Hand-over note after the visit to the bank's branch team

The customer supplies lobby equipment to bank chains. They want a wheeled, human-looking reception robot that greets people, shows them to a counter and handles simple business itself: touch screen, bank card, identity card with fingerprint, PIN entry, and receipts on 58 mm paper. They expect to sell 120 a year.

**Where it works.** Indoors, on hard floors with access ramps of 1 in 12. It must pass 600 mm gaps between queue posts, turn on the spot inside a 700 mm circle and move at 0.7 m/s or better. It should be no taller than 1.65 m and no heavier than 70 kg, because two people carry it up branch steps. It has to stop when it touches someone, and before a downward step.

**The public.** The whole touch screen must lie between 0.9 and 1.4 m off the floor. Their display is a 14 inch type with a VESA 100 mount. A push of 100 N square on the middle of the screen must not topple the robot. Nor must a steady level pull of 13 % of its own weight, 1.5 m up, from any side. Children will hang on a hand: allow 150 N downward. The head should turn at least 50 degrees each way to face the customer.

**The day.** It runs 10 hours on one charge at an average of 90 W, from a 24 V supply. Branch staff change the paper roll themselves, behind a lock and without tools.

**Money.** Works cost should stay near 9,000 euro. Tooling for the whole product is capped at 20,000 euro. The maker is a small kiosk builder, and final assembly is two fitters with hand tools.

---

**A tall body on a narrow foot**

The pull at 1.5 m decides more than anything else. Thirteen per cent of the weight at that height needs the weight to act 0.13 x 1,500 = 195 mm inside the tipping line, whatever the robot weighs. I estimate 54.2 kg, or 532 N. The gap between queue posts is 600 mm, and I want about 30 mm a side for steering error, so the bumper comes out at 534 mm across. The 195 mm has to be found inside a radius of 267.

A steered wheel ahead of a fixed axle is the simple layout. With a 400 mm wheelbase it turns about the axle's middle at best, and its nose sweeps more than 800 mm. Two driven wheels on an axle through the middle turn on the spot, so I take those, 420 mm apart. One castor in front and one behind would put the oblique tipping line only 210 x 182 / 278 = 137 mm from the middle. Two in front at 120 mm each side move it to about 188 mm. The rear pair stands 220 mm back, against the push on the screen, and only 54 mm each side, because it must swivel inside the bumper.

A front castor trailing the wrong way touches the floor only 182 - 15 = 167 mm ahead. I therefore put two small fixed rollers 224 mm ahead, 2 mm off the floor. They need no swivel room, since they stay clear of a level floor.

The battery lies low and 39 mm behind the axle, to balance screen and bank units. That should leave the centre of mass about 5 mm ahead of the axle and 370 mm up, to be confirmed on scales. Ten hours at 90 W is 900 Wh, but the last tenth of the charge is not for use and age takes its share, so I want 1,200 Wh. Lead-acid at some 35 Wh/kg would weigh 34 kg for that. Lithium weighs 7.8 kg. The 26 kg difference would take the robot past 70 kg, so it is lithium, 24 V and 50 Ah. The pack is 166 mm wide and 272 mm long; much wider, and the foot of its guard would meet the drive leads.

**Keeping the tyres on the floor**

With rigid castors front and rear, the drive wheels hang at the foot of a ramp. The front rollers meet the ramp first and climb 224 / 12 - 2 = 16.7 mm. With the rear castors trailing 235 mm back, that lifts the body 16.7 x 235 / 459 = 8.5 mm at the axle. Each wheel therefore sits on a trailing arm that drops 10 mm. On a level floor the arm lies against a hard rubber stop above it, so the tyres also prop the body sideways. Off the stop, spring and arm weight still press each tyre down with about 86 N.

The ramp takes 532 / 12 = 44 N, with perhaps 10 N of rolling drag. That is 27 N a wheel, or 2.0 N m at 75 mm radius. A 60 W motor gives 0.19 N m; through 30:1 at 80 % that is 4.6 N m. At 3,000 rpm the wheel turns 100 rpm, which is 0.78 m/s. Grip of 0.7 x 86 = 60 N a wheel covers the ramp; with the wheel 8.5 mm down, where the spring has eased, it is still about 42 N. I buy motor, planetary gearhead, brake and encoder as one unit. The tyre's middle stands 32 mm outside the gearhead's flange; with half the robot on it that is 266 x 0.032 = 8.5 N m on the output bearings, which the supplier must confirm.

All this bolts to a 10 mm steel base plate. It is thick enough to tap, and its mass lies where I want it. Trailing arms, castor beams and battery sheet parts are laser-cut steel, bent where needed.

**Frame, screen and arms**

A central mast would stand where the receipt printer has to slide. Four 20 mm square tubes with 1.5 mm walls leave 130 mm clear between left and right, enough for the 78 mm printer. The screen push puts 91 N level at 939 mm above the frame's foot, 85 N m. Even if the shelves gave no help, each tube would see 21 N m on 637 mm3, about 33 MPa. Steel prongs carry the screen through openings in the chest, so the push goes to the frame and not by way of the chest shell.

The screen leans back 25 degrees, and its glass lies from 1.04 to 1.23 m up. Its lower corners are 178 mm out and 245 mm ahead, so they, and not the bumper, set the turning circle: about 600 mm.

Nothing in the brief asks the arms to move. Driven joints would eat the works cost, so the arms are fixed hollow covers in sintered nylon. A child's 150 N acts 170 mm ahead of the shoulder: 25.5 N m. Two 6 mm dowels 32 mm apart take 800 N each from the twist and 75 N from the load itself, at worst 20 MPa on the 7.2 mm of nylon in the arm. The screws clamp on steel sleeves, so creep in the nylon does not slacken them.

The head turns on two ball bearings, with a NEMA 17 stepper and a 3:1 belt. Its roughly 1.2 kg needs only tenths of a newton metre, against 1 N m rated. The hollow shaft has a 15 mm bore for the head's two leads, and stops guard them past 65 degrees.

**A skin for 120 a year**

One injection mould for a skirt half over 540 mm tall could swallow the whole tooling cap. I vacuum-form the large shells in ABS instead: skirt, torso and head, split front and rear so that each draws off its tool, and the base band as one pan that is cut in two. A router cuts the openings. Small intricate pieces are sintered nylon, which needs no tool. The bumper is a spun aluminium ring cut into two identical halves.

Formed shells and a welded frame won't agree to a millimetre. The shells therefore locate on each other, through bonded blocks at the seams. Each body block's lug floats 2.5 mm round its screw, and 0 to 6 mm of shims fill the height.

**Paper, cables, stopping**

The printer rides on a bought 250 mm slide behind a locked rear hatch. Staff turn the key, pull the sled by hand and drop in a roll. The alternative, taking off the rear skirt, means six screws and a tool.

Power climbs beside one rear post and signals beside the other, with bushes at the shelves. The printer's leads loop over the sled for its full travel, and the drive leads bow to follow the trailing arms.

The bumper floats on rubber buffers and opens lever switches at front and rear. Nine sensors at the base plate's rim watch for a drop; they stop the robot in 28 mm from 0.25 m/s. Forward at full speed, a depth camera behind the screen looks further ahead.

The fitters build upward: drives and castors on the base plate, deck, bumper, welded frame, battery, electrics, neck. They wire and test it bare. Then come the front shells, rear shells, head, screen and arms. The battery comes out to the rear once rear skirt, rear band and clamp are off.

**Check against the brief**

- Gap: open. The narrow foot passes at 534 mm; the wider one has yet to be drawn and steered through 600 mm.
- Height and screen height: met, at 1,500 mm and 1.04 to 1.23 m.
- Turning circle: met as drawn, at about 600 of 700 mm; the wider foot has yet to be checked against it. The screen's corners pass outside the bumper, so nothing feels a touch there.
- Mass: to be tested. The estimate is 54.2 kg; a full tally could reach 61, still under 70. Grips for the two who carry it aren't in the model yet; they must go on the base plate or frame, as the bumper sits on rubber.
- Speed and ramp: met by calculation, at 0.78 m/s and 2.0 of 4.6 N m. The ramp takes 8.5 of the wheels' 10 mm drop, and a wider foot will ask for more, so that sum must be done afresh.
- Ten hours: met by calculation. The computers halt at 10 % charge, which a 40 Ah pack would reach after 9.6 h. The 50 Ah pack gives 0.9 x 24 x 50 / 90 = 12 h when new and ten once age has taken a sixth. Past that the pack must be replaced.
- Screen push: to be tested, as the margin is thin. By calculation the front castors lift at about 88 N; the robot leans some 3 degrees, may roll back as its tyres unload, and with its wheels chocked goes over near 113 N. When the rear castors move out, as the next point asks, they must also go further back, to widen that margin.
- Pull at 1.5 m: missed from most sides. Straight ahead, after a 3 degree lean, the lever is 224 - 5 - 20 = 199 mm, or 13.3 %. Obliquely to the rear it is about 170 mm before any lean, and I expect 10 %. A wider foot would cure it and lose the steering room. Even so, wheels, castors and rollers must move out, and more rollers stand between wheels and castors, until every tipping line, after the lean, is 195 mm from the centre of mass. Moving out alone would add 227 x (195 / 170 - 1) = 33 mm a side even before the lean and fill the 600 mm gap, so how wide the bumper gets with the added rollers, and whether it still steers through, has to be worked out. The robot also starts to lean forward at about 38 N.
- Hand load: to be tested. The arm's nylon should see about 20 MPa at the dowels, and the shoulder ring's nearly twice that.
- Head turn: met, 65 degrees each way.
- Display mount and supply: met, VESA 100 and 24 V.
- Card, identity, PIN and receipt: met; each has its bought unit, and the printer takes 58 mm paper.
- Paper change: met, one key and no tools.
- Stopping at a touch: missed above the bumper, since screen and arms have no switch. Touch-sensitive strips on the screen's edges, the arms and the hands must stop both wheels. How they follow the curved forearms and fists, where their leads run, and how hard the robot still pushes while it comes to rest has to be worked out. At the bumper I expect about 60 N, to be tested, but only while the buffers give. It meets its posts after 6.5 to 9 mm, and a stop from full speed takes 250 mm, so a deeper bumper or a lower speed near people has to be worked out.
- Stopping at a step: to be tested. In reverse only the rim sensors watch the floor, so it backs at 0.25 m/s. That stop takes 28 of the 30 mm left before a castor reaches the edge; a slower reverse must give more room.
- Works cost and tooling: not costed; both need quotes, against 9,000 and 20,000 euro, before release. Formed shells, tool-free nylon, laser-cut sheet, fixed arms and bought drives serve both.
- Two fitters with hand tools: not shown. Pressed and hot-set parts must come ready from the workshop, and a trial build has to prove the rest.

The model that follows still has the narrow foot and no touch strips. I won't release it until the wider foot with its added rollers, the strips, the grips and the deeper bumper or lower speed are in.

design.py (build123d, millimetres) builds the pieces and their assembly, and ends with product, the parts list, where each made piece names the folder of its shop programs. Its other words: bodies: what moves as one, the first standing still; joins: how the copies of a body hold; joints: a tree, each at 0 in the pose drawn; stops: copies that meet at the end of a range; couples: gears, screws, belts and cables; rolls: how it runs on the floor; springs: their two ends; cables: drawn only; order: each copy with the way it comes from, and how far; show: about six seconds of the product at work; along: threaded on before the wire is fixed; yearly: how many are made in a year; spec: the ratings, loads, sizes and flows of such a product; drives: what moves each axis; unit: two parts of one bought reducer or screw. Part 1 of 5:

FILE: design.py
"""Bank lobby reception robot: two drive wheels on a drop suspension, four castors, a panning head and a touch screen between fixed arms."""

import math
from bisect import bisect
from functools import cache
from itertools import accumulate

from build123d import *


LOW = (Align.CENTER, Align.CENTER, Align.MIN)
HIGH = (Align.CENTER, Align.CENTER, Align.MAX)
CUT = Mode.SUBTRACT
CLEAR = {3: 3.4, 4: 4.5, 5: 5.5, 6: 6.6, 8: 9}  # clearance holes; a hole at a screw's own diameter is tapped
PITCH = {3: 0.5, 4: 0.7, 5: 0.8, 6: 1, 8: 1.25, 10: 1.5}
INSERT_L, INSERT_HOLE, CLINCH_HOLE = {3: 6, 4: 8}, {3: 4, 4: 5}, 5.4
PILOT = 2.3  # for a 2.9 thread-forming screw
THICK, PLATE, THIN = 4, 3, 2  # the three sheet gauges
GLUE, PAINT_T = 0.1, 0.08  # bond line; primer and top coat
LEAD_IN, DRIVER_WAY = 0.5, 9
EDGE_BREAK, CORNER_BREAK = 0.4, 1  # cut edges and corners that a hand meets


def corners(x, y, at=(0, 0)):
    return [(at[0] + i * x, at[1] + j * y) for j in (-1, 1) for i in (-1, 1)]


def polar(radius, *angles):
    return [(radius * math.cos(math.radians(a)), radius * math.sin(math.radians(a))) for a in angles]


# Chassis
BASE_R, BASE_Y, BASE_Z, BASE_T = 249, 6, 24, 10
BASE_TOP = BASE_Z + BASE_T
WHEEL_D, TYRE_W, RIM_D = 150, 32, 120
AXLE_Z = WHEEL_D / 2
GEAR_FACE, GEAR_D, GEAR_PILOT, GEAR_RATIO = 178, 60, 40, 30  # 60 mm planetary flange: pilot 40, 4 x M5 on a 52 circle
GEAR_HOLES = polar(26, 45, 135, 225, 315)
GEAR_L, MOTOR_L, BRAKE_L, ENCODER_L = 60, 55, 22, 15
AXLE_D, KEY_W, KEY_L, KEY_SHAFT, KEY_HUB = 14, 5, 16, 3, 2.3  # DIN 6885
HUB_SEAT, HUB_BOSS_D, HUB_BOSS_L, HUB_WEB, RIM_T = 5, 32, 11, 11, 6
HUB_WINDOW, HUB_WINDOW_R, HUB_WINDOWS, AXLE_WASHER = 22, 36, 6, (5.5, 22, 2)
WHEEL_X = GEAR_FACE + HUB_SEAT + HUB_BOSS_L + TYRE_W / 2
SWING_T, SWING_HALF, SWING_NOSE, SWING = 5, 33, 15, 6.2  # on a level floor each trailing arm lies against its upper stop, so that the tyres prop the body; they drop 10, and a ramp of 1 in 12 asks 8.5
PIVOT_Y, PIVOT_Z, PIVOT_D, PIVOT_L, PIVOT_PLAY, PIVOT_THREAD = -92, 58, 10, 50, 0.5, (-2.8, -13)  # ISO 7379
BUSH_D, BUSH_L, BUSH_FLANGE, BUSH_FLANGE_T = 12, 7, 18, 1
CLEVIS_X, CLEVIS_L, CLEVIS_H, DOWEL, DOWEL_SLIP = 186, 30, 36, (4, 14), 4.03
CLEVIS_HOLES, CLEVIS_DOWELS = [(-10, -8), (10, 8)], [(10, -8), (-10, 8)]
CLEVIS_SLOT = 5  # the first dowel locates the clevis; the second only clocks it, in a slot of this length that points at the first
SLEEVE_D, SLEEVE_SEAT, SLEEVE_L = 22, 20, PIVOT_L - 2 * (THICK + BUSH_FLANGE_T) - PIVOT_PLAY
SLEEVE_SHOULDER = GEAR_FACE + SWING_T - CLEVIS_X + SLEEVE_L / 2
SPRING_X, SPRING_Y, SPRING_Z, SPRING_TAB = 156, 55, 60, 26
SPRING_D, SPRING_WIRE, SPRING_COILS, SPRING_FITTED, SPRING_FREE = 23, 1.8, 9.5, 48, 78  # off its stop each tyre still presses with 86 N, enough for the rated torque
STUD_D, STUD_L, STUD_PLAY, BUMP_D, BUMP_T, SPRING_CAP, CAP_SOCKET = 10, 47, 3, 18, 4, (28, 4), 10.2  # the stops are 90 Shore A
CASTOR_D, CASTOR_W, CASTOR_H, CASTOR_TRAIL, CASTOR_HEAD, CASTOR_STEM, CASTOR_ROOM = 50, 18, 70, 15, 36, (10, 15), 44
CASTOR_PAIRS = {"rear": (54, 220), "front": (120, 182)}  # the rear pair stands as far back as it can swivel under the bumper, against the push on the screen
CASTOR_SPOTS = corners(*CASTOR_PAIRS["front"])[:2] + corners(*CASTOR_PAIRS["rear"])[2:]
CARRIER_T, CARRIER_HOLES = 6, {"rear": [(-45, 148), (45, 148), (-122, 176), (122, 176)], "front": corners(55, 21, (0, 179))}
CARRIER_EDGES = {"rear": [(55, 137), (180, 155), (180, 178), (74, 238)], "front": [(70, 148), (180, 155), (180, 178), (100, 222), (70, 210)]}
CARRIER_TOP = CASTOR_H + CARRIER_T
ROLLER_D, ROLLER_W, ROLLER_HUB, ROLLER_THREAD = 25, 13, (6.1, 10, 15), 16  # two anti-tip rollers catch a pull on screen or head
ROLLER_Y, ROLLER_GAP = -224, 2  # tucked under the base plate, ahead of the castors; clear of a level floor, so that they need no swivel
ROLLER_Z, ROLLER_NOTCH = ROLLER_GAP + ROLLER_D / 2, (ROLLER_W + 6, 2 * ROLLER_D, 4)
TIP_BLOCK, TIP_NOSE, TIP_DOWEL_HOLE = (40, 50, 15), 7, 4.3  # flat bar 40 x 15; its nose stands so far ahead of the rollers' axis
TIP_HOLES, TIP_DOWELS = [corners(10, y, (0, ROLLER_Y))[2:] for y in (20, 35)]
ROLLER_X = (TIP_BLOCK[0] + ROLLER_HUB[2]) / 2
PILLAR_D, PILLAR_THREAD = 16, 18
PILLARS, STUDS = corners(145, 108), [(SPRING_X, SPRING_Y), (-SPRING_X, SPRING_Y)]
DECK_R, DECK_Z = 226, 196
DECK_TOP = DECK_Z + PLATE
TRAY_L, TRAY_W, TRAY_TOP, TRAY_FOOT = 212, 156, 119, 21
TRAY_Y, BATTERY_Y = 38, 39  # the battery lies behind the axle, and balances screen, arms and banking units
TRAY_HOLES = corners(80, 90)
BATTERY, BATTERY_PLAY, BATTERY_PLUGS = (166, 272, 72), 1, ((-52, 27), (52, 50))  # it slides out to the rear
PAD, PAD_T, PAD_SHEET = (50, 36), 4, 6  # the pad is squeezed by a third
GUARD_L, GUARD_FOOT, GUARD_LIP, GUARD_LIP_W, GUARD_HOLES = 140, 20, 30, 100, corners(97, 50)
CLAMP_Y, CLAMP_W, CLAMP_H, CLAMP_FOOT, CLAMP_SETTING = BATTERY_Y + BATTERY[1] / 2 + PAD_T, 60, 56, 28, 4
CLAMP_HOLES = [(x, CLAMP_Y + 20) for x in (-16, 16)]
BUMPER_POSTS, POST_D, POST_L = polar(237, 45, 135, 225, 315), 24, 22  # the bumper meets the posts after 6.5, in a frontal hit after 9
BUFFER_D, BUFFER, BUFFER_NUT, BOND_SCREW = 10, 15, 4, polar(205, 35)
EDGE_ANGLES, EDGE_R, EDGE_TURN, EDGE_SPACER = (63, 117, 243, 297), 229, 12, 15  # the levers lie at the middle of the bumper's straight wall
EDGE_BODY, EDGE_HOLES, EDGE_LEVER = (27.8, 15.9, 10.3), [(-11.1, -5.15), (11.1, 5.15)], 50  # V3
DROP_ANGLES = (317, 223, 252, 288, 60, 120, 25, 155, 90)  # one on each side of every castor: square or askew, they meet an edge 30 or more before a castor does
DROP_R, DROP_PITCH, DROP_WINDOW = 244, 30, 14  # they stop it in 28 from 0.25 m/s: its speed in reverse, and where the floor camera sees no floor
LIDAR_Y, LIDAR_D = -168, 70
LIDAR_HOLES = corners(20, 20, (0, LIDAR_Y))
HOOD_R, HOOD_Y, HOOD_Z, HOOD_HALF, HOOD_TAB = 247, -128, 239, 180, (36, 24)
HOOD_GAP, HOOD_SWEEP, HOOD_CHEEK_L = 0.7, 36, (62, 60)  # the cheeks run back at this angle, behind the ends of the slit, to 1 from the skirt
HOOD_HOLES, HOOD_WAY = [(x, HOOD_Y - 15) for x in (-88, 88)], (52, HOOD_Y - 22)

# Bumper and base band
BUMPER_T, BUMPER_BORE, BUMPER_R, BUMPER_EDGE = 1.5, 226, 257, 6
BUMPER_TOP = CARRIER_TOP + POST_L + BUFFER + BUMPER_T
BEAD_R, BEAD_OUT, BEAD_Z, BEAD_UNDER = 23, 267, 64, 40  # the round bead and the angle to which it curls under
BUMPER_SEAM, WHEEL_ROOM, SPLICE = 2, (474, 168), (10, 48)
SPLICE_X, SPLICE_HOLES = (WHEEL_ROOM[0] + SPLICE[0]) / 2, [(0, y) for y in (-19, -8, 8, 19)]
WALL = 3
BAND_Z, BAND_R, BAND_DRAFT, BAND_EDGE, BAND_BORE, BAND_WALL = 116, 258, 3, 7, 208, 2.3
BAND_TOP = DECK_TOP + BAND_WALL
BAND_HOLES = polar(217, 184, 202, 338, 356, 15, 50, 130, 165)
SONAR_PITCH, SONAR_HOLE, SONAR_D = 23, 15, 12.6
BAND_SONARS, BAND_SONAR_Z = (225, 270, 315), 167
SOCKET_ANGLE, SOCKET_Z, SOCKET_HOLE, SOCKET_FLANGE, SOCKET_L = 102, 172, 20.2, (24, 1.5), 22  # its flange stays behind the bumper's whole stroke

# The body's skin: height, half width, half depth, fullness
SKIN = ((180, 254, 254, 2), (260, 251, 251, 2), (340, 246, 246, 2), (420, 238, 237, 2), (505, 225, 222, 2.04), (595, 206, 200, 2.1), (665, 187, 179, 2.17),
        (730, 169, 158, 2.25), (790, 152, 140, 2.32), (845, 137, 125, 2.38), (900, 126, 113, 2.4), (960, 122, 106, 2.4), (1020, 127, 106, 2.4), (1080, 139, 110, 2.42),
        (1140, 153, 110, 2.48), (1190, 161, 102, 2.55), (1222, 162, 89, 2.55), (1241, 154, 75, 2.45), (1256, 131, 59, 2.3), (1267, 105, 43, 2.15), (1275, 76, 27, 2), (1280, 46, 13, 2))
SKIRT_Z, WAIST_Z, TORSO_TOP, SEAM, SIDE_SEAM = 203, 748, 1274, 1, 0.5
SLIT_TOP, SLIT_HALF = 230, 230
SCOOP_Y, SCOOP_LOW, SCOOP_HIGH, SCOOP_SILL, SCOOP_BROW = 145, 654, 700, 24, 36  # the flat behind the slots, and the slopes under and over it
SLOT_Z = 676
SLOTS = {"receipt": (-47, 91, 28, 72, 3), "card": (50, 74, 24, 56, 2)}  # x, bezel width and height, throat; 58 mm paper, ID-1 card
SLOT_PROUD, CARD_LIP, CARD_RAMP = 8, 6, 12  # the left half of the card's lips stands further out
SLOT_SPIGOT, SLOT_HOLES, SLOT_SCREW_HOLE = (9, 11.5, 9), [(-18, 9), (18, -9)], 2.7  # the spigot's width over the throat, its height and depth
NOSE, NOSE_PLAY, NOSE_LEAD_IN = (3, 5, 10), 0.4, 1.8  # the same of the reader's nose, which the spigot's socket draws into line
SKIRT_SONAR_X, SKIRT_SONAR_Z = 63, 575
SONAR_BODY, SONAR_FACE, SONAR_SEAT, SONAR_EARS = (22, 46), 5, (42, 44, 12), [(-16, 0), (16, 0)]
NICHE_TOP, NICHE_SILL, NICHE_HALF_TOP, NICHE_HALF_SILL, NICHE_CORNER = 862, 769, 54, 72, 8
NICHE_MOUTH, NICHE_BACK, NICHE_BACK_HALF, NICHE_BACK_LOW, NICHE_BACK_HIGH = (-107, -130), -52, 45, 798, 854
PIN_PAD, PIN_HOLES = (82, 70, 9), corners(33, 27)
ID_FACE, ID_Z, ID_Y, ID_BACK = (90, 54), 906, (-116.5, -108), -48
SADDLE_R, SADDLE_Z, SADDLE_DRAFT = 130, 1240, 3
COLLAR_IN, COLLAR_OUT, COLLAR_LOW, COLLAR_T, COLLAR_TILT = 71, 89, 1204, 3.5, 36
ROUTER_R, BLEND = 3, 10

# Rear hatch and back panel
HATCH_Y, HATCH_Z, HATCH_LEAN, HATCH_FLAT = 170, 604, 14, 242
HATCH, HATCH_CORNER, HATCH_GAP, FRAME_T, FRAME_LAP, FRAME_REBATE = (130, 210), 8, 0.8, 6, 19, 4
HINGE_AT, HINGE_LEAF, HINGE_T, HINGE_KNUCKLE = (-60, 60), 20, 1.1, 4.6
HINGE_HOLES = corners(11.5, 12)
LOCK_X, LOCK_D, LOCK_FLATS, LOCK_GRIP, KEEPER = -46, 16, 13.5, 16.2, (20, 40)
BACK_Y, BACK_Z, BACK_FLAT = 90, 1075, 184
BACK_PANEL, BACK_OPENING, BACK_HOLES = (136, 172), (104, 144), corners(60, 78)
STOP_AT, STOP_HOLE, FAN_AT, FAN_HOLES, FAN_T, GUARD_WIRE = (0, 26), 22.3, (0, -32), corners(25, 25), 15, 1.6
PUSH_JOBS, PUSH_AT, PUSH_D, PUSH_TRAVEL = ("reset", "brake release"), [(-34, 55), (34, 55)], 16, 2.5
SWITCH_SPOT, SWITCH_HOLE = (-37, 14), 23

# Frame and what it carries
TUBE, TUBE_WALL, TUBE_R = 20, 1.5, 2
POSTS, POST_VENT, JIG_PIN = corners(75, 30, (0, 20)), 10, 4  # while they are welded, the shelves lie on the jig's pins through the posts
FOOT, FOOT_TOP = (314, 250), DECK_TOP + THICK
SHOULDER_PLATE_Z = 1149
SHOULDER_PLATE_TOP = SHOULDER_PLATE_Z + THICK
SHELVES = {"computer": (403, 92, -185, 180), "printer": (616, 98, -134, 68), "reader": (879, 92, -96, 68), "chest": (1013, 92, -58, 68)}  # top, half width, front, back
WINGS = {"computer": (-48, 68), "printer": (-30, 50), "reader": (10, 48), "chest": (-10, 30)}  # front and back of the strips that reach out to the shells
BLOCK_T, BLOCK_L, BLOCK_H, BLOCK_LUG, BLOCK_Y = 13, 56, 22, 16, 16
LUG, LUG_ROOM, LUG_HOLE, LUG_WASHER = (22, 20, 6), 11, 8, (3.2, 15, 1)  # each lug floats 2.5 all round its screw
SHIM, SHIM_SLOT = (16, 20, 3), 4  # the skirt is set to the band and the chest stood on the waist hoop; then 0 to 6 of shims fill the gap under each lug
LUG_Y = {"computer": BLOCK_Y, "printer": BLOCK_Y, "reader": 38, "chest": BLOCK_Y}  # staggered, so that a driver passes the block above
HOOP_H, HOOP_T, HOOP_X, HOOP_Y, HOOP_LUG = 16, 5, 150, 5, 3
HOOP_Z, HEM_SCREW_Z = WAIST_Z - HOOP_H / 2, 235
TONGUE_W, TONGUE_T, TONGUE_SPINE, RIB_H = 20, 2.5, 8.5, 1.5
TONGUES = {"computer": (SKIRT_Z, 510), "printer": (510.5, HOOP_Z), "reader": (HOOP_Z + HOOP_H + 0.5, 950), "chest": (950.5, 1145)}
WAY_D, WAY_BORE, SMALL_WAY_D, SMALL_WAY_BORE = 40, 34, 22, 18  # a moulded USB plug passes the small ones
RISERS, TIE_Z = {"power": (-52, 20), "signal": (52, 20)}, (600, 830, 985)
BYPASS, BYPASS_Z = (-98, 20), (520, 580, 745, 805)  # the power riser steps out between the posts, clear of the printer's drawer
BAY_WAYS = {(side, end): (108 * side, 94 * end) for end in (1, -1) for side in (1, -1)}  # by side and end
PRONG_X, PRONG_LOW = 61, 1088
UNITS = {"Wheel driver": ([(124, 0), (-124, 0)], FOOT_TOP, (52, 96, 32), "y"), "Converter": ([(0, 14)], FOOT_TOP, (88, 60, 30), "x"),
         "Upper computer": ([(0, -142)], SHELVES["computer"][0], (148, 112, 46), "x"), "Lower computer": ([(-140, 10)], SHELVES["computer"][0], (62, 76, 30), "y"),
         "USB hub": ([(0, 12)], SHELVES["reader"][0], (40, 80, 20), "y"), "Amplifier": ([(0, -38)], SHELVES["chest"][0], (70, 36, 20), "x")}  # places, shelf, case, the way its ears point
EAR, EAR_T = 14, 2
PRINTER, READER, BANK_Y = (78, 104, 62), (68, 104, 30), -80
BANK_HOLES = corners(25, 36)
DRAWER_Y, DRAWER_TURN, PRINTER_Y = -150, 10, 78  # the printer runs slantwise between the posts, and out of the hatch
SLIDE, SLIDE_Y, SLIDE_HOLES = (35, 250, 12.7), 24, [(0, 45), (0, 237)]
SLED_W, SLED_L, SLED_NOSE, SLED_HOLES = 62, 313, 36, [(0, 149), (0, 239)]  # the shut hatch stands before its nose, and keeps it in
ID_HOLES, ID_SETTING = corners(30, 14, (0, ID_BACK - 24)), 4
BOARD_T, STANDOFF, BOARD_MARGIN = 1.6, 10, 5
BOARDS = {"Power board": ((0, -74), FOOT_TOP, (170, 100)), "Control board": ((0, 124), SHELVES["computer"][0], (160, 96))}
FUSE_POSTS, PLUG_H = {"Power board": [(11, 16)]}, 10  # a fifth standoff takes the push on the fuses
PLUGS = {"Power board": {"battery": (-73, 28), "switch": (-67, 42), "left drive": (12, -38), "right drive": (12, -22), "converter": (-20, 12), "printer": (-24, 28),
                         "panel": (30, -22), "control": (71, -2), "charger": (76, -18), "left brake": (56, -42), "right brake": (68, -42),
                         "upper": (20, 18), "lower": (40, 18), "screen": (60, 18), "hub": (20, 32), "amplifier": (40, 32), "fan": (60, 32)},
         "Control board": {"supply": (-58, -38), "neck": (-39, -38), "home": (-26, -38), "computer": (-8, -38), "right drive": (22, -38), "left drive": (52, -38),
                           **{f"sonar {k}": (20 * k - 26, 38) for k in range(5)}, **{f"edge {k}": (12 * k + 32, 4) for k in range(4)},
                           **{f"drop {k}": (13 * k + 2, 20) if k < 6 else (13 * k - 37, -26) for k in range(len(DROP_ANGLES))}}}

# Screen, in its own frame: across, up, out of the glass
SCREEN_Y, SCREEN_Z, SCREEN_LEAN = -197, 1142, 25
HOUSING_W, HOUSING_LOW, HOUSING_HIGH, HOUSING_CORNER = 356, -114, 126, 11
BEZEL_D, BEZEL_T, BEZEL_RIB, HOUSING_D, COVER_T, COVER_EDGE = 12, 4, 16, 36, 2.5, 9
GLASS, GLASS_V, GLASS_T, LIT, PANEL, LCD, LCD_LIP = (341, 210), -3.5, 1.8, (310, 174), (324, 188, 6), (320, 184, 3), 0.6
EYES = ((-93, 111, 5), (-72, 111, 5), (-9, 110, 12), (6, 110, 12), (41, 110, 11), (80, 110, 4))  # across, up, diameter
WINDOWS = ((-51, 111, 8, 7), (7, 120, 14, 3.5))
BAR_V, BAR_HOLES = 112, [(-110, 112), (110, 112)]
COVER_HOLES = [(u, v) for u in (-169, 169) for v in (-102, 5, 114)]
VESA = corners(50, 50)  # VESA 100
MOUNT_H, CHEEK_D, CHEEK_HOLES, SCREEN_WAY = 124, 68, ((25, -59), (-20, -59)), (0, -22, 26)
CHEST_WAY_Z, CHEST_WAY_D = 1080, 25
SPEAKERS, SPEAKER_HOLES, SPEAKER_BOSS = [(-118, -30), (118, -30)], corners(16.5, 16.5), 5
UNDER_VENTS, UNDER_VENT, UNDER_HOLE, UNDER_DEPTH = (-56, -21, 21, 56), (10, 3), 4, 23  # slots and a hole in the housing's underside
FLOOR_EYE, FLOOR_EYE_V = (60, 22, 24), -88  # it looks down along the screen's back, at the floor 0.5 m before the castors; a stop from full speed takes 0.25 m
FLOOR_EYE_HOLES = [(u, FLOOR_EYE_V) for u in (-22, 22)]

# Arms: height, half width, half depth, fullness, middle
SHOULDER_Z, SHOULDER_EAR_X, ARM_X, RING_R, RING_HUB = 1186, 140, 168, 52, 44
ARM_HOLES, RING_BORE, RING_GAP = corners(10, 10), 12, 2
ARM_SLEEVE, ARM_SQUEEZE, ARM_WASHER = (4.3, 8, 35), 0.2, (4.3, 12, 1)  # the washers squeeze the nylon by so much, and then seat on steel sleeves
ARM_DOWEL, ARM_DOWELS, ARM_DOWEL_SLIP = (6, 40), polar(16, 0, 180), 6.03  # they carry the arm's torque: 800 N each for 150 N on the hand
ARM_SEAT_X = SHOULDER_EAR_X + ARM_SLEEVE[2] + ARM_SQUEEZE
ARM = ((1003, 6, 7, 2, 206), (1008, 19, 21, 2, 206), (1022, 31, 34, 2.2, 206), (1048, 37, 41, 2.3, 206), (1084, 38, 42, 2.4, 206), (1112, 36.5, 41, 2.4, 205), (1140, 35, 40, 2.4, 204),
       (1170, 36, 42, 2.4, 204), (1195, 35.5, 41, 2.3, 203), (1213, 31, 34, 2.2, 201), (1225, 21, 23, 2.1, 199), (1231, 6, 7, 2, 198))
ELBOW_SEAM, ELBOW_X, ELBOW_Z, FOREARM_TOE, FOREARM_L, ARM_WALL, SPIGOT_L, SPIGOT_PLAY = 1084, 206, 1045, 3, 140, 2.5, 16, 0.2
ELBOW_SPIGOT = 30  # elbow and wrist are bonded; their screws hold them while the bond cures
FOREARM = ((10, 32), (60, 35), (100, 34), (122, 32), (FOREARM_L, 33))  # along, radius
FOREARM_GROOVES, WRIST_BORE = (86, 116), 56
CAP_X, CAP_R, CAP_BORE, CAP_SEAT = 238, 24, 41, 12
PALM = ((0, 29, 29, 2, 0, 0), (12, 28, 30, 2, 1, 2), (26, 26, 31, 2.1, 3, 5), (39, 22, 29, 2.1, 4, 8), (48, 14, 21, 2.1, 5, 10), (52, 4, 7, 2, 5, 10))
FINGER_CURLS, FINGER_PITCH, FINGER_CREASE, KNUCKLE = (17, 20, 21, 19.5), 12.5, 4.5, (-3, 8, 42)  # from the little finger up

# Neck
NECK_Y, PAN = -20, 65
NECK_BEARING, BEARING_PRESS, STEM_PLAY = (20, 32, 7), 0.02, 0.03  # 6804, in N7 seats; the shaft slides in
NECK_D, NECK_FLANGE, NECK_FLANGE_T, NECK_PILOT, NECK_PILOT_L, NECK_H, NECK_BORE = 42, 66, 6, 38, 2.5, 79, 28
NECK_HOLES = polar(27, 45, 135, 225, 315)
FELT_D, FELT_T, FELT_SQUEEZE = 36, 5, 1
STEM_D, STEM_BORE, STEM_LOW, STEM_TOP, STEM_FLANGE, STEM_FLANGE_T = 24, 15, 1123, 1274, 44, 8  # a USB-C plug passes the bore beside the other lead
STEM_PILOT, STEM_MOUTH = 20, 0.8
STEM_HOLES = polar(17, 45, 135, 225, 315)
CLIP_GROOVE, CLIP_SLOT, CLIP_T = 19, 1.3, 1.2  # DIN 471
BEARING_Z = (SHOULDER_PLATE_TOP - NECK_PILOT_L, SHOULDER_PLATE_TOP + NECK_H - FELT_T - NECK_BEARING[2])
BELT_PITCH, BELT_W, BELT_TEETH, BELT_C, PINION_TEETH, PULLEY_TEETH = 3, 9, 85, 64.66, 20, 60  # HTD 3M
PULLEY_Z, PULLEY_HUB_L, PULLEY_FACE, PULLEY_CHEEK = 1148.5, 7.5, 10.3, 1.2
PULLEY_L = PULLEY_HUB_L + PULLEY_FACE + 2 * PULLEY_CHEEK
STEPPER_Y, STEPPER_S, STEPPER_L, STEPPER_HOLES = NECK_Y + BELT_C, 42.3, 48, corners(15.5, 15.5)  # NEMA 17
STEPPER_TURN, PULLEY_TURN = -45, 120  # so that a key reaches their screws past the belt and the stops
FLAT_R, FLAT_W = 9.5, 6
STEPPER_WAY = (44, STEPPER_Y - 44)
PINION_HUB, PULLEY_HUB, NECK_STOP_L = 14, 36, 15
VANE_HOLES, VANE_R, VANE_W, VANE_RISE = polar(19, 30, 150, 270), 39, 14, 16
NECK_STOPS = polar(VANE_R, 270 - PAN - 20, 270 + PAN + 20)
FORK_HOLES = [(x, -VANE_R - 16) for x in (-6, 6)]

# Head, about the middle of its widest section: ahead, half width, up, down, crest height, crest half width
HEAD_Z, HEAD_WALL, FACE_Y, HEAD_FULL = 1378, 2.5, 64, 2.4
HEAD = ((-106, 12, 13, 15, 0, 10), (-102, 30, 32, 37, 0, 22), (-92, 53, 55, 66, 1, 36), (-75, 75, 79, 96, 4, 48), (-50, 92, 98, 119, 9, 56), (-25, 100, 107, 129, 11, 60),
        (0, 102, 110, 132, 12, 60), (20, 100.5, 108, 131, 13, 58), (40, 96, 103, 127, 15, 52), (55, 89.5, 95, 119, 18, 45), (64, 84, 88, 111, 19, 40), (70, 79, 82, 104, 19, 36))
VISOR = ((54, 90, 95, 117), (64, 81, 86, 106), (74, 67, 72, 88), (83, 47, 51, 62), (89, 23, 25, 30), (90.5, 8, 9, 10))
VISOR_T, VISOR_BOND, FACE_WINDOW, FACE_V = 2, 0.15, (144, 174, 66), -10
VISOR_SINK, VISOR_PLAY = 0.8, 1  # the rebate that locates the visor
CAMERA_V, CAMERA_D, CAMERA_HOLES = 96, 12, [(-13, 96), (13, 96)]
CAMERA_SOCKET, CAMERA_WAY = (8.4, 2.6, 6.5), 14  # USB-C: the plug's body, 12.35 x 6.5, lies in a notch of the head frame
HEAD_FRAME_Y, HEAD_WING, HEAD_WING_V = -29, 78, 18
FACE_PANEL, FACE_HOLES = (100, 165, 6), corners(36, 55, (0, FACE_V))
HEAD_SCREW_Y, HEAD_SCREW_V = 13, (-18, 18)


# Sculpted bodies

def curve(points):
    """400 points on the natural spline through these, whose first three numbers set the spacing."""
    steps = [math.dist(a[:3], b[:3]) for a, b in zip(points, points[1:])]
    bends = [[0] * len(points[0]) for _ in points]
    for _ in range(30):
        for k in range(1, len(points) - 1):
            p, q = steps[k - 1:k + 1]
            bends[k] = [(6 * ((c - b) / q - (b - a) / p) - p * u - q * v) / (2 * (p + q)) for a, b, c, u, v in zip(*points[k - 1:k + 2], bends[k - 1], bends[k + 1])]
    run, out = [0, *accumulate(steps)], []
    for i in range(400):
        k = min(bisect(run, s := run[-1] * i / 399), len(steps)) - 1
        t = (s - run[k]) / steps[k]
        out.append([a + (b - a) * t - t * (1 - t) * steps[k] ** 2 * ((2 - t) * u + (1 + t) * v) / 6 for a, b, u, v in zip(points[k], points[k + 1], bends[k], bends[k + 1])])
    return out


rows_of = cache(curve)


def read(line, value, column):
    """The point of a line at which that column has the value."""
    k = min(max(bisect([p[column] for p in line], value), 1), len(line) - 1)
    t = (value - line[k - 1][column]) / (line[k][column] - line[k - 1][column])
    return [a + (b - a) * t for a, b in zip(line[k - 1], line[k])]


def oval(turn, along, a, b, full, x=0, y=0):
    """A point of an oval section; full is 2 for an ellipse, and more for a squarer one."""
    c, s = math.cos(turn), math.sin(turn)
    r = (abs(c) ** full + abs(s) ** full) ** (1 / full)
    return x + a * c / r, y + b * s / r, along


def egg(turn, along, a, up, down, crest=0, crest_half=1):
    """A point of the head's section: an egg with a crest on its crown."""
    x, y, _ = oval(turn, along, a, up if math.sin(turn) > 0 else down, HEAD_FULL)
    return x, y + (crest * (1 - abs(x / crest_half) ** 2.6) ** 2.4 if y > 0 and abs(x) < crest_half else 0), along


@cache
def meridian(rows, section, turn, depth):
    """A line along the body, depth under its surface."""
    fine = rows_of(rows)
    line, out = [section(turn, *r) for r in fine], []
    for k, (p, r) in enumerate(zip(line, fine)):
        u = [b - a for a, b in zip(section(turn - 0.001, *r), section(turn + 0.001, *r))]
        v = [b - a for a, b in zip(line[max(k - 1, 0)], line[min(k + 1, len(line) - 1)])]
        normal = [u[i - 2] * v[i - 1] - u[i - 1] * v[i - 2] for i in range(3)]
        out.append([c - depth * n / math.hypot(*normal) for c, n in zip(p, normal)])
    return out


@cache
def sculpt(rows, start, end, depth=0, section=oval, half=False, past=0, sections=20, spans=32):
    """A smooth solid along z, depth under the surface that the rows give. half: only what lies at +y."""
    turns = [k * math.tau / spans for k in range(spans // 2 + 1 if half else spans)]
    lines = [meridian(rows, section, t, depth) for t in turns]
    run = [0, *accumulate(math.dist(a, b) for a, b in zip(lines[0], lines[0][1:]))]
    scale = [(s, p[2]) for s, p in zip(run, lines[0])]
    first, last = read(scale, start, 1)[0], read(scale, end, 1)[0]
    wires = []
    for i in range(sections):
        level = read(scale, first + (last - first) * i / (sections - 1), 0)[1]
        points = [Vector(*read(line, level, 2)) for line in lines]
        if half:
            step = Vector(0, points[1].Y, 0)
            edges = [Edge.make_spline(points, [step, -step], parameters=list(range(len(points))), scale=False)]
            back = [points[-1], *(p - Vector(0, past, 0) for p in (points[-1], points[0]) if past), points[0]]
            wires.append(Wire(edges + [Edge.make_line(a, b) for a, b in zip(back, back[1:])]))
        else:
            points = points[-spans // 4:] + points[:-spans // 4]
            wires.append(Wire([Edge.make_spline(points, periodic=True, parameters=list(range(spans + 1)))]))
    return Solid.make_loft(wires)


def on_surface(rows, section, along, column, value, turns, depth=0):
    """The point of a surface between two turns at which a column has the value, and the outward normal there."""
    def point(turn, under):
        return Vector(*read(meridian(rows, section, turn, under), along, 2))
    low, high = turns
    row = read(rows_of(rows), along, 0)
    for _ in range(30):
        middle = (low + high) / 2
        low, high = (middle, high) if section(middle, *row)[column] < value else (low, middle)
    across = point(low + 0.01, 0) - point(low - 0.01, 0)
    up = Vector(*section(low, *read(rows_of(rows), along + 1, 0))) - Vector(*section(low, *read(rows_of(rows), along - 1, 0)))
    return point(low, depth), across.cross(up).normalized()


def facing(origin, normal, across=None):
    """A place whose z is the normal and whose x is level."""
    return Location(Plane(origin, across or Vector(0, 0, 1).cross(Vector(normal)), normal))


def on_band(angle, z):
    lean = math.radians(BAND_DRAFT)
    return Rot(0, 0, angle) * facing((BAND_R - (z - BAND_Z) * math.tan(lean), 0, z), (math.cos(lean), 0, math.sin(lean)))


def bent(line, thickness):
    """The section of a sheet about this middle line, bent at an inside radius of one thickness."""
    with BuildSketch() as section:
        with BuildLine():
            FilletPolyline(*line, radius=1.5 * thickness)
        trace(line_width=thickness)
    return section.sketch


def rounded(points, radius):
    with BuildSketch() as outline:
        Polygon(*points, align=None)
        fillet(outline.vertices(), radius)
    return outline.sketch


def holes(spots, d, depth=None, plane=Plane.XY):
    """Round holes at these spots of a plane: through all, or so deep."""
    with Locations(*[plane.location * Pos(*spot) for spot in spots]):
        Hole(d / 2, depth)


def bores(places, d, low, high):
    """Cylinders to cut or add, from low to high along the z of each place."""
    return [Solid.make_cylinder(d / 2, high - low, Plane(place * Pos(0, 0, low))) for place in places]


HALF_TURNS = [Rot(0, 0, 0), Rot(0, 0, 180)]
FLIP = Rot(180, 0, 0)
FRONT = Rot(0, 0, 180)  # halves are sculpted at +y, the back
SCREEN = Pos(0, SCREEN_Y, SCREEN_Z) * Rot(90 - SCREEN_LEAN, 0, 0)
HATCH_AT = Pos(0, HATCH_Y, HATCH_Z) * FRONT * Rot(90 - HATCH_LEAN, 0, 0)
BACK_AT = Pos(0, BACK_Y, BACK_Z) * FRONT * Rot(90, 0, 0)
SCOOP_AT = Pos(0, -SCOOP_Y, SLOT_Z) * Rot(90, 0, 0)
HEAD_AT = Pos(0, NECK_Y, HEAD_Z)
FACE = Rot(90, 0, 0)  # the head's sections: across, up, ahead
NECK_AT = Pos(0, NECK_Y, 0)
DRAWER = Pos(SLOTS["receipt"][0], DRAWER_Y) * Rot(0, 0, -DRAWER_TURN)
SKIRT_SONARS = [facing(*on_surface(SKIN, oval, SKIRT_SONAR_Z, 0, x, (math.pi, math.tau))) for x in (-SKIRT_SONAR_X, SKIRT_SONAR_X)]
LOW_SONARS = [on_band(angle, BAND_SONAR_Z) for angle in BAND_SONARS]
PIN_SLOPE = math.degrees(math.atan2(NICHE_BACK_LOW - NICHE_SILL, NICHE_BACK - NICHE_MOUTH[1]))
PIN_AT = Pos(0, NICHE_BACK, NICHE_BACK_LOW) * Rot(PIN_SLOPE, 0, 0) * Pos(0, -3 - PIN_PAD[1] / 2, 0)


def transducers(sonars):
    return [sonar * Pos(0, v * SONAR_PITCH / 2, 0) for sonar in sonars for v in (-1, 1)]


def both_sides(place):
    """A place on the +x side, and the one that mirrors it."""
    point, way, across = place.position, Plane(place).z_dir, Plane(place).x_dir
    return [place, facing((-point.X, point.Y, point.Z), (-way.X, way.Y, way.Z), (across.X, -across.Y, -across.Z))]


@cache
def shell_screw(level):
    """Where a rear shell is screwed to the block on this shelf, or at the hem."""
    return facing(*on_surface(SKIN, oval, HEM_SCREW_Z if level == "hem" else SHELVES[level][0] + BLOCK_H / 2, 1, BLOCK_Y, (0, 1)))


def lug_x(shelf):
    """The screw that holds a block to its shelf stands this far out."""
    return round(min(read(rows_of(SKIN), SHELVES[shelf][0] + z, 0)[1] for z in (0, BLOCK_H)) - WALL - BLOCK_T - LUG_ROOM)


@cache
def head_screws():
    spots = []
    for v in HEAD_SCREW_V:
        point, normal = on_surface(HEAD, egg, -HEAD_SCREW_Y, 1, v, (-1, 1))
        spots.append(facing((point.X, -point.Z, point.Y), (normal.X, -normal.Z, normal.Y)))
    return spots


def scoop(place, low, high, sill, brow, depth):
    """What a flat across a shell takes away: it runs from low to high, with a slope at each end."""
    reach, k = 70, [depth * math.tan(math.radians(90 - a) / 2) for a in (sill, brow)]
    points = [(low - k[0] - reach * math.tan(math.radians(sill)), reach - depth), (low - k[0], -depth), (high + k[1], -depth), (high + k[1] + reach * math.tan(math.radians(brow)), reach - depth)]
    with BuildPart() as room:
        with BuildSketch(Plane.YZ) as side:
            Polygon(*points, align=None)
            fillet(side.vertices().group_by(Axis.Y)[0], 5 + depth)
        extrude(amount=300, both=True)
    return place * room.part


def saddle(side, depth):
    """The hollow between the shoulders in which the head turns."""
    return Pos(0, 0, SADDLE_Z + SADDLE_R) * Rot(-90 - side * SADDLE_DRAFT, 0, 0) * Solid.make_cylinder(SADDLE_R + depth, 300, Plane.XY.offset(-150))


def creases(body):
    """The edges in which flats and hollows meet the skin."""
    skin = max(body.faces().filter_by(GeomType.BSPLINE), key=lambda face: face.area)
    return [edge for edge in skin.edges() if abs((edge @ 0.5).Y) > 2 and abs((edge @ 0.25).Z - (edge @ 0).Z) > 0.001]


def skirt_body(side, depth=0, over=0):
    """Half of the skirt as a solid, depth under the skin; side is -1 for the front. It runs over its ends by so much."""
    with BuildPart() as body:
        add(HALF_TURNS[side < 0] * sculpt(SKIN, SKIRT_Z - over, WAIST_Z - SEAM / 2 + over, depth, half=True, sections=14))
        if side < 0:
            add(scoop(SCOOP_AT, SCOOP_LOW - SLOT_Z, SCOOP_HIGH - SLOT_Z, SCOOP_SILL, SCOOP_BROW, depth), mode=CUT)
        else:
            add(scoop(HATCH_AT, -HATCH_FLAT / 2, HATCH_FLAT / 2, 45, 15, depth), mode=CUT)
        fillet(creases(body), BLEND - depth)
    return body.part


def torso_body(side, depth=0, over=0):
    with BuildPart() as body:
        add(HALF_TURNS[side < 0] * sculpt(SKIN, WAIST_Z + SEAM / 2 - over, TORSO_TOP, depth, half=True, sections=44))
        add(saddle(side, depth), mode=CUT)
        if side > 0:
            add(scoop(BACK_AT, -BACK_FLAT / 2, BACK_FLAT / 2, 45, 45, depth), mode=CUT)
        fillet(creases(body), BLEND - depth)
    return body.part


def head_body(side, depth=0, past=0):
    start, end = (-past, FACE_Y - depth) if side < 0 else (HEAD[0][0] + depth, past)
    return FACE * sculpt(HEAD, start, end, depth, egg, sections=10 if side < 0 else 18, spans=72)


def visor_body(depth=0, past=0):
    return sculpt(VISOR, FACE_Y - VISOR_SINK + VISOR_BOND - past, VISOR[-1][0] - depth, depth, egg, sections=12)


def band_body(depth=0, over=0):
    lean = math.tan(math.radians(BAND_DRAFT))
    with BuildPart() as body:
        with Locations((0, 0, BAND_Z - over)):
            Cone(BAND_R - depth + over * lean, BAND_R - depth - (BAND_TOP - depth - BAND_Z) * lean, BAND_TOP - depth - BAND_Z + over, align=LOW)
        fillet(body.edges().group_by(Axis.Z)[-1], BAND_EDGE - depth)
    return body.part


def niche_outline(grow=0):
    return rounded([(-NICHE_HALF_SILL - grow, NICHE_SILL - grow), (NICHE_HALF_SILL + grow, NICHE_SILL - grow), (NICHE_HALF_TOP + grow, NICHE_TOP + grow), (-NICHE_HALF_TOP - grow, NICHE_TOP + grow)], NICHE_CORNER + grow)


def window(width, height, x=0, y=0, radius=ROUTER_R):
    with BuildSketch() as outline:
        with Locations((x, y)):
            RectangleRounded(width, height, radius)
    return outline.sketch


# What the router takes out of the formed shells, as seen from the front: x across, z up
def slit_outline():
    return window(2 * SLIT_HALF, 2 * (SLIT_TOP - SKIRT_Z), 0, SKIRT_Z, 12)


def slot_windows():
    return [window(throat + SLOT_SPIGOT[0] + 1, SLOT_SPIGOT[1] + 1, x, SLOT_Z) for x, _, _, throat, _ in SLOTS.values()]


def chest_windows():
    prongs = [window(THICK + 4, SHOULDER_PLATE_Z - PRONG_LOW + 6, s * (PRONG_X + THICK / 2), (SHOULDER_PLATE_Z + PRONG_LOW) / 2) for s in (-1, 1)]
    return [niche_outline(), window(ID_FACE[0] + 2, ID_FACE[1] + 2, 0, ID_Z), *prongs]


def hatch_opening():
    lean = math.radians(HATCH_LEAN)
    return window(HATCH[0], HATCH[1] * math.cos(lean) + WALL * math.sin(lean), 0, HATCH_Z - WALL / 2 * math.sin(lean), HATCH_CORNER)


def back_opening():
    return window(*BACK_OPENING, 0, BACK_Z, HATCH_CORNER)


def face_window():
    return window(*FACE_WINDOW[:2], 0, FACE_V, FACE_WINDOW[2])


def visor_seat():
    with BuildSketch() as outline:
        with BuildLine():
            points = [egg(k * math.tau / 48, 0, *[size + VISOR_PLAY for size in VISOR[1][1:]]) for k in range(49)]
            for k in range(0, 48, 2):
                ThreePointArc(*points[k:k + 3])
        make_face()
    return outline.sketch


def slot_screws():
    return [(slot[0] + u, v) for slot in SLOTS.values() for u, v in SLOT_HOLES]


def hinge_screws(side):
    """The screws of the hatch's hinges, on the door (-1) or on the shell (1)."""
    return [(HATCH[0] / 2 + u, at + v) for at in HINGE_AT for u, v in HINGE_HOLES if u * side > 0]


# Notches that a disc cutter takes out of the rims: x and z of its middle, its diameter, and the notch's depth
SHOULDER_NOTCHES = [(x, SHOULDER_Z, 58, RING_HUB / 2 + RING_GAP) for x in (-171, 171)]
NECK_NOTCH, CHIN_NOTCH = (0, SADDLE_Z + 10, 44, STEM_D / 2 + 3 - NECK_Y), (0, -138, 38, STEM_D / 2 + 3)


def notches(*which):
    return [cut for x, z, d, depth in which for cut in bores([Pos(x, 0, z) * FACE], d, -depth, depth)]


def side_seam(side, gap=SIDE_SEAM):
    """Trims a shell's rim back from the middle plane; side is -1 for a front shell."""
    split(bisect_by=Plane((0, side * gap / 2, 0), z_dir=(0, side, 0)))


def make_skirt_front():
    with BuildPart() as shell:
        add(skirt_body(-1))
        add(skirt_body(-1, WALL, 1), mode=CUT)
        side_seam(-1, SEAM)
        for outline in (slit_outline(), *slot_windows()):
            extrude(Plane.XZ * outline, amount=300, dir=(0, -1, 0), mode=CUT)
        add(bores(transducers(SKIRT_SONARS), SONAR_HOLE, -10, 10) + bores([SCOOP_AT * Pos(*p) for p in slot_screws()], SLOT_SCREW_HOLE, -10, 10), mode=CUT)
    return shell.part


def make_skirt_rear():
    with BuildPart() as shell:
        add(skirt_body(1))
        add(skirt_body(1, WALL, 1), mode=CUT)
        side_seam(1, SEAM)
        extrude(Plane.XZ * hatch_opening(), amount=300, dir=(0, 1, 0), mode=CUT)
        add(bores([HATCH_AT * Pos(*p) for p in hinge_screws(1)], CLEAR[3], -10, 10), mode=CUT)
        add(bores([place for level in ("hem", "computer", "printer") for place in both_sides(shell_screw(level))], CLEAR[4], -10, 10), mode=CUT)
    return shell.part


def make_torso_front():
    with BuildPart() as shell:
        add(torso_body(-1))
        add(torso_body(-1, WALL, 1), mode=CUT)
        side_seam(-1, SEAM)
        for outline in chest_windows():
            extrude(Plane.XZ * outline, amount=200, dir=(0, -1, 0), mode=CUT)
        add(bores([Pos(0, 0, CHEST_WAY_Z) * FACE], CHEST_WAY_D, 50, 150) + notches(*SHOULDER_NOTCHES, NECK_NOTCH), mode=CUT)
    return shell.part


def make_torso_rear():
    with BuildPart() as shell:
        add(torso_body(1))
        add(torso_body(1, WALL, 1), mode=CUT)
        side_seam(1, SEAM)
        extrude(Plane.XZ * back_opening(), amount=200, dir=(0, 1, 0), mode=CUT)
        add(bores([BACK_AT * Pos(*p) for p in BACK_HOLES], CLEAR[3], -10, 10) + notches(*SHOULDER_NOTCHES), mode=CUT)
        add(bores(both_sides(shell_screw("reader")) + both_sides(shell_screw("chest")), CLEAR[4], -10, 10), mode=CUT)
    return shell.part


def band_holes(side):
    """Place and diameter of each hole in a half of the band: in its flange, and in its wall."""
    wall = [(place, SONAR_HOLE) for place in transducers(LOW_SONARS)] if side < 0 else [(on_band(SOCKET_ANGLE, SOCKET_Z), SOCKET_HOLE)]
    return [(Pos(x, y, BAND_TOP), CLEAR[4]) for x, y in BAND_HOLES if y * side > 0] + wall


def make_base_band(side):
    with BuildPart() as band:
        add(band_body())
        add(band_body(BAND_WALL, 1), mode=CUT)
        holes([(0, 0)], 2 * BAND_BORE)
        side_seam(side)
        for place, d in band_holes(side):
            add(bores([place], d, -10, 10), mode=CUT)
    return band.part


def bumper_line(depth, start=BUMPER_BORE):
    """The bumper's profile, depth under its face: flange, wall, and a bead that curls under."""
    centre, blend, radius = BEAD_OUT - BEAD_R, 6, BEAD_R - depth
    angle = math.acos((BUMPER_R + blend - centre) / (BEAD_R + blend))
    top, wall, blend_z = BUMPER_TOP - depth, BUMPER_R - depth, BEAD_Z + (BEAD_R + blend) * math.sin(angle)
    bead = [(centre + radius * math.cos(a), BEAD_Z + radius * math.sin(a)) for a in (angle, 0, -math.radians(BEAD_UNDER))]
    with BuildLine() as line:
        Line((start, top), (BUMPER_R - BUMPER_EDGE, top))
        RadiusArc((BUMPER_R - BUMPER_EDGE, top), (wall, BUMPER_TOP - BUMPER_EDGE), BUMPER_EDGE - depth)
        Line((wall, BUMPER_TOP - BUMPER_EDGE), (wall, blend_z))
        RadiusArc((wall, blend_z), bead[0], -blend - depth)
        ThreePointArc(*bead)
    return line.wire()


def bumper_rim():
    """The bore's radius and the height at which the two edges of the bead's rim are broken."""
    skim = EDGE_BREAK / math.sqrt(2)
    return (bumper_line(BUMPER_T) @ 1).X + skim, (bumper_line(0) @ 1).Y + skim


def bumper_opening():
    with BuildSketch() as outline:
        Circle(BUMPER_BORE)
        Rectangle(*WHEEL_ROOM)
        fillet(outline.vertices(), 12)
    return outline.sketch


def bumper_holes():
    return [(spot, CLEAR[4]) for spot in BUMPER_POSTS[:2]] + [((s * SPLICE_X, y), CLEAR[3]) for s in (-1, 1) for _, y in SPLICE_HOLES[2:]]

def make_bumper():
    """Half of the ring; the same piece serves in front and behind, and draws off level."""
    outside, inside = bumper_line(0), bumper_line(BUMPER_T)
    with BuildPart() as half:
        with BuildSketch(Plane.XZ):
            with BuildLine():
                add([outside, inside])
                for end in (0, 1):
                    Line(outside @ end, inside @ end)
            make_face()
        revolve(revolution_arc=180)
        side_seam(1, BUMPER_SEAM)
        ends = [edge for face in half.faces().filter_by(Plane.XZ) for edge in face.edges()]
        fillet([edge for edge in ends if outside.distance_to((abs((edge @ 0.5).X), (edge @ 0.5).Z)) < 0.1], EDGE_BREAK)
        radius, z = bumper_rim()
        split(bisect_by=Plane.XY.offset(z))
        Cylinder(radius, BEAD_Z, align=LOW, mode=CUT)
        extrude(Pos(0, 0, BUMPER_TOP) * bumper_opening(), amount=-BUMPER_T, mode=CUT)
        for spot, d in bumper_holes():
            holes([spot], d, BUMPER_T, Plane.XY.offset(BUMPER_TOP))
    return half.part


def make_bumper_splice():
    with BuildPart() as splice:
        extrude(window(*SPLICE), amount=PLATE)
        holes(SPLICE_HOLES, 3)
    return splice.part


def make_head_front():
    with BuildPart() as shell:
        add(head_body(-1))
        add(head_body(-1, HEAD_WALL, 1), mode=CUT)
        side_seam(-1)
        extrude(Plane.XZ * face_window(), amount=FACE_Y + 5, mode=CUT)
        extrude(Plane.XZ.offset(FACE_Y - VISOR_SINK) * visor_seat(), amount=5, dir=(0, -1, 0), mode=CUT)
        add(bores([FACE * Pos(0, CAMERA_V)], CAMERA_D + 0.5, 40, FACE_Y + 5) + notches(CHIN_NOTCH), mode=CUT)
    return shell.part


def make_head_rear():
    with BuildPart() as shell:
        add(head_body(1))
        add(head_body(1, HEAD_WALL, 1), mode=CUT)
        side_seam(1)
        add(bores([p for screw in head_screws() for p in both_sides(screw)], CLEAR[3], -8, 8) + notches(CHIN_NOTCH), mode=CUT)
    return shell.part


def make_visor():
    with BuildPart() as visor:
        add(visor_body())
        add(visor_body(VISOR_T, 1), mode=CUT)
    return visor.part


COLLAR_AT = Pos(0, 0, SADDLE_Z) * Rot(-COLLAR_TILT, 0, 0)


def make_collar():
    """Half of the collar, lying flat; the same piece serves in front and behind."""
    with BuildPart() as collar:
        add(sculpt(SKIN, COLLAR_LOW - 10, TORSO_TOP + 4, -COLLAR_T, half=True, sections=14))
        add(saddle(1, -COLLAR_T), mode=CUT)
        with BuildSketch(Plane.XZ):
            for half, mode in ((COLLAR_OUT, Mode.ADD), (COLLAR_IN, CUT)):
                with Locations((0, COLLAR_LOW + COLLAR_OUT + 20)):
                    RectangleRounded(2 * half, 2 * half + 40, half - 50, mode=mode)
        extrude(amount=150, both=True, mode=Mode.INTERSECT)
        add(sculpt(SKIN, COLLAR_LOW - 12, TORSO_TOP + 1, -GLUE, half=True, past=1, sections=14) - saddle(1, -GLUE), mode=CUT)
    with BuildPart() as flat:
        add(COLLAR_AT.inverse() * collar.part)
    return flat.part


def funnel(grow):
    """The hollow in which the PIN pad lies, larger by grow all round."""
    back = Plane.XZ.offset(-NICHE_BACK - grow) * window(2 * (NICHE_BACK_HALF + grow), NICHE_BACK_HIGH - NICHE_BACK_LOW + 2 * grow, 0, (NICHE_BACK_HIGH + NICHE_BACK_LOW) / 2, 2 + grow)
    slope = (NICHE_MOUTH[0] - NICHE_MOUTH[1]) / (NICHE_TOP - NICHE_SILL)
    mouth = Plane((0, NICHE_MOUTH[0], NICHE_TOP), (1, 0, 0), (0, -1, slope))
    with BuildPart() as room:
        extrude(Plane.XZ * niche_outline(grow), amount=170, dir=(0, -1, 0))
        split(bisect_by=mouth)
        loft([room.faces().sort_by(Axis.Y)[-1], back.face()], ruled=True)
    return room.part, mouth


def make_niche():
    outside, mouth = funnel(WALL)
    with BuildPart() as niche:
        extrude(Plane.XZ * niche_outline(9), amount=170, dir=(0, -1, 0))  # flange for the bond
        split(bisect_by=mouth.offset(-4))
        add(outside)
        with Locations(PIN_AT * Pos(0, 0, -1)):
            Box(PIN_PAD[0] + 6, PIN_PAD[1] + 5, PIN_PAD[2] + WALL - 1, align=HIGH)
        add(sculpt(SKIN, WAIST_Z + 2, NICHE_TOP + 20, WALL + GLUE, sections=7), mode=Mode.INTERSECT)
        add(funnel(0)[0], mode=CUT)
        extrude(PIN_AT * Pos(0, 0, 1) * window(PIN_PAD[0] + 0.6, PIN_PAD[1] + 0.6, radius=2), amount=-PIN_PAD[2] - 1, mode=CUT)
        add(bores([PIN_AT * Pos(*p) for p in PIN_HOLES], CLEAR[3], -20, -1) + bores([PIN_AT * Pos(0, 15)], 14, -20, -1), mode=CUT)
    return niche.part


def make_slot_bezel(kind):
    _, width, height, throat, gap = SLOTS[kind]
    lip, depth = CARD_LIP * (kind == "card"), SLOT_SPIGOT[2]
    socket = (throat + NOSE[0] + NOSE_PLAY, NOSE[1] + NOSE_PLAY)
    with BuildPart() as bezel:
        with BuildSketch():
            RectangleRounded(width, height, 0.42 * height)
        extrude(amount=SLOT_PROUD + lip)
        if lip:
            with BuildSketch(Plane.XZ) as side:
                Polygon((-width, SLOT_PROUD + lip), (-CARD_RAMP / 2, SLOT_PROUD + lip), (CARD_RAMP / 2, SLOT_PROUD), (width, SLOT_PROUD), (width, 0), (-width, 0), align=None)
                fillet(side.vertices().sort_by(Axis.X)[2:4], 8)
            extrude(amount=height, both=True, mode=Mode.INTERSECT)
        fillet([edge for edge in bezel.edges() if edge.bounding_box().min.Z > 1 and edge.bounding_box().size.Y < height - 1], 3)
        extrude(window(throat + SLOT_SPIGOT[0], SLOT_SPIGOT[1], radius=2.5), amount=-depth)
        Box(throat, gap, 40, mode=CUT)
        with BuildSketch(Plane.YZ):
            Polygon((0, SLOT_PROUD - 5), (3.6, SLOT_PROUD + lip + 1), (-3.6, SLOT_PROUD + lip + 1), align=None)  # lead-in
        extrude(amount=throat / 2, both=True, mode=CUT)
        for z, size in ((-depth, [s + 2 * NOSE_LEAD_IN for s in socket]), (3 - depth, socket), (-2.5, socket), (1, (throat, gap))):
            with BuildSketch(Plane.XY.offset(z)):
                Rectangle(*size)
        loft(ruled=True, mode=CUT)  # socket and lead-in from inside
        add(bores([Pos(*p) for p in SLOT_HOLES], 1.8, 0, SLOT_PROUD - 1), mode=CUT)
    return bezel.part


def make_sensor_seat(on_skirt):
    """Bonded into the shell round a sensor's sleeves; the sensor's ears are screwed to it."""
    with BuildPart() as seat:
        Box(*SONAR_SEAT, align=HIGH)
        for place in SKIRT_SONARS if on_skirt else LOW_SONARS[:1]:
            inside = sculpt(SKIN, SKIRT_SONAR_Z - 40, SKIRT_SONAR_Z + 40, WALL + GLUE, sections=5) if on_skirt else band_body(BAND_WALL + GLUE)
            add(place.inverse() * inside, mode=Mode.INTERSECT)
        with Locations((0, 0, -SONAR_FACE + 0.2)):
            Box(SONAR_BODY[0] + 1, SONAR_BODY[1], SONAR_SEAT[2], align=HIGH, mode=CUT)
        add(bores(transducers([Pos()]), SONAR_HOLE + 0.5, -SONAR_FACE, 0) + bores([Pos(*p) for p in SONAR_EARS], 1.8, -SONAR_SEAT[2], -6), mode=CUT)
    return seat.part


def under_skin(low, high, depth):
    return sculpt(SKIN, low - 5, high + 5, depth, sections=5 + int((high - low) / 20))


def make_waist_hoop():
    """Half of the hoop behind the waist seam; its rib lies between the rims of skirt and torso."""
    span, behind = (HOOP_Z, HOOP_Z + HOOP_H), (Align.CENTER, Align.MIN, Align.MIN)
    with BuildPart() as rib:
        with Locations((0, 2 * TONGUE_T, WAIST_Z - SEAM / 2 + GLUE)):
            Box(400, 200, SEAM - 2 * GLUE, align=behind)
        add(under_skin(*span, WALL - RIB_H), mode=Mode.INTERSECT)
    with BuildPart() as room:
        add(under_skin(*span, WALL + HOOP_T))
        with Locations((0, 0, HOOP_Z - 1)), GridLocations(2 * HOOP_X + 20, 0, 2, 1):
            Box(30, TONGUE_W, HOOP_LUG + 1, align=LOW, mode=CUT)
    with BuildPart() as hoop:
        with Locations((0, GLUE, HOOP_Z)):
            Box(400, 200, HOOP_H, align=behind)
        add(under_skin(*span, WALL + GLUE), mode=Mode.INTERSECT)
        add(rib.part)
        add(room.part, mode=CUT)
        holes([(s * HOOP_X, HOOP_Y) for s in (-1, 1)], CLEAR[3], HOOP_LUG, Plane.XY.offset(HOOP_Z + HOOP_LUG))
    return hoop.part


def make_seam_block(shelf, side):
    """Its tongue laps the side seam, and is bonded into a front shell with the rib against the rim; its lug is shimmed and screwed to a shelf, and it takes the rear shell's screws."""
    z, x, y, (low, high), outward = SHELVES[shelf][0], lug_x(shelf), LUG_Y[shelf], TONGUES[shelf], (Align.MIN, Align.CENTER, Align.MIN)
    screwed = [shell_screw(level) for level in ((shelf, "hem") if shelf == "computer" else (shelf,))]
    with BuildPart() as rib:
        with Locations((0, 0, low)):
            Box(300, SEAM - 2 * GLUE, high - low, align=outward)
        add(under_skin(low, high, WALL - RIB_H), mode=Mode.INTERSECT)
        add(under_skin(low, high, WALL + 1), mode=CUT)
    with BuildPart() as block:
        for width, depth in ((TONGUE_W, TONGUE_T), (TONGUE_SPINE, TONGUE_T + TONGUE_SPINE)):
            with Locations((0, 0, low)):
                Box(300, width, high - low, align=outward)
            add(under_skin(low, high, WALL + GLUE + depth), mode=CUT)
        with Locations((x + LUG_ROOM, y - BLOCK_Y, z)):
            Box(40, BLOCK_L, BLOCK_H, align=outward)
        with Locations((x + 2, y, z + SHIM[2])):
            Box(*LUG, align=LOW)
        if shelf == "computer":
            with Locations((round(screwed[1].position.X) - WALL - BLOCK_T, BLOCK_Y / 2, HEM_SCREW_Z - BLOCK_LUG / 2)):
                Box(40, BLOCK_Y + BLOCK_LUG, BLOCK_LUG, align=outward)
        if shelf == "printer":
            with Locations((HOOP_X - 5, 0, HOOP_Z - 10)):
                Box(40, TONGUE_W, 10, align=outward)  # the waist hoop stands here
            holes([(HOOP_X, s * HOOP_Y) for s in (-1, 1)], PILOT, 8, Plane.XY.offset(HOOP_Z))
        add(under_skin(low, high, WALL + GLUE), mode=Mode.INTERSECT)
        add(rib.part)
        add(bores([Pos(x, y, z + SHIM[2])], LUG_HOLE, 0, LUG[2]) + bores(screwed, INSERT_HOLE[4], -WALL - INSERT_L[4] - 2, 0), mode=CUT)
        if side < 0:
            mirror(about=Plane.YZ, mode=Mode.REPLACE)
    return block.part


def make_head_block(side):
    """Bonded into the face; it is screwed to the head frame's wing, and takes the rear shell's screws."""
    with BuildPart() as block:
        with BuildSketch():
            Polygon((HEAD_WING - 14, HEAD_FRAME_Y - THICK - 10), (110, HEAD_FRAME_Y - THICK - 10), (110, HEAD_SCREW_Y + 8), (HEAD_WING + 9, HEAD_SCREW_Y + 8),
                    (HEAD_WING + 9, HEAD_FRAME_Y - THICK), (HEAD_WING - 14, HEAD_FRAME_Y - THICK), align=None)
        extrude(amount=HEAD_SCREW_V[1] + 8, both=True)
        add(FACE * sculpt(HEAD, -30, 50, HEAD_WALL + GLUE, egg, sections=8, spans=72), mode=Mode.INTERSECT)
        add(bores(head_screws(), INSERT_HOLE[3], -HEAD_WALL - INSERT_L[3] - 2, 0) + bores([wing_screws()[k] for k in (1, 3)], INSERT_HOLE[3], -THICK - INSERT_L[3] - 2, 0), mode=CUT)
        if side < 0:
            mirror(about=Plane.YZ, mode=Mode.REPLACE)
    return block.part


def wing_screws():
    return [Pos(x, HEAD_FRAME_Y, z) * Rot(-90, 0, 0) for x, z in corners(HEAD_WING - 7, HEAD_WING_V - 7)]


# Arms; the one at +x is the robot's left
SHOULDER_AT = facing((0, 0, SHOULDER_Z), (1, 0, 0))
FOREARM_AT = Pos(ELBOW_X, 0, ELBOW_Z) * Rot(0, 0, -FOREARM_TOE) * FACE
WRIST_AT = FOREARM_AT * Pos(0, 0, FOREARM_L)
WRIST_SCREW = FOREARM_AT * Pos(0, -31, FOREARM_L - 8) * Rot(90, 0, 0)
ELBOW_SCREW = facing((ARM_X + 1, 0, ELBOW_SEAM + ELBOW_SPIGOT / 2), (-1, 0, 0))
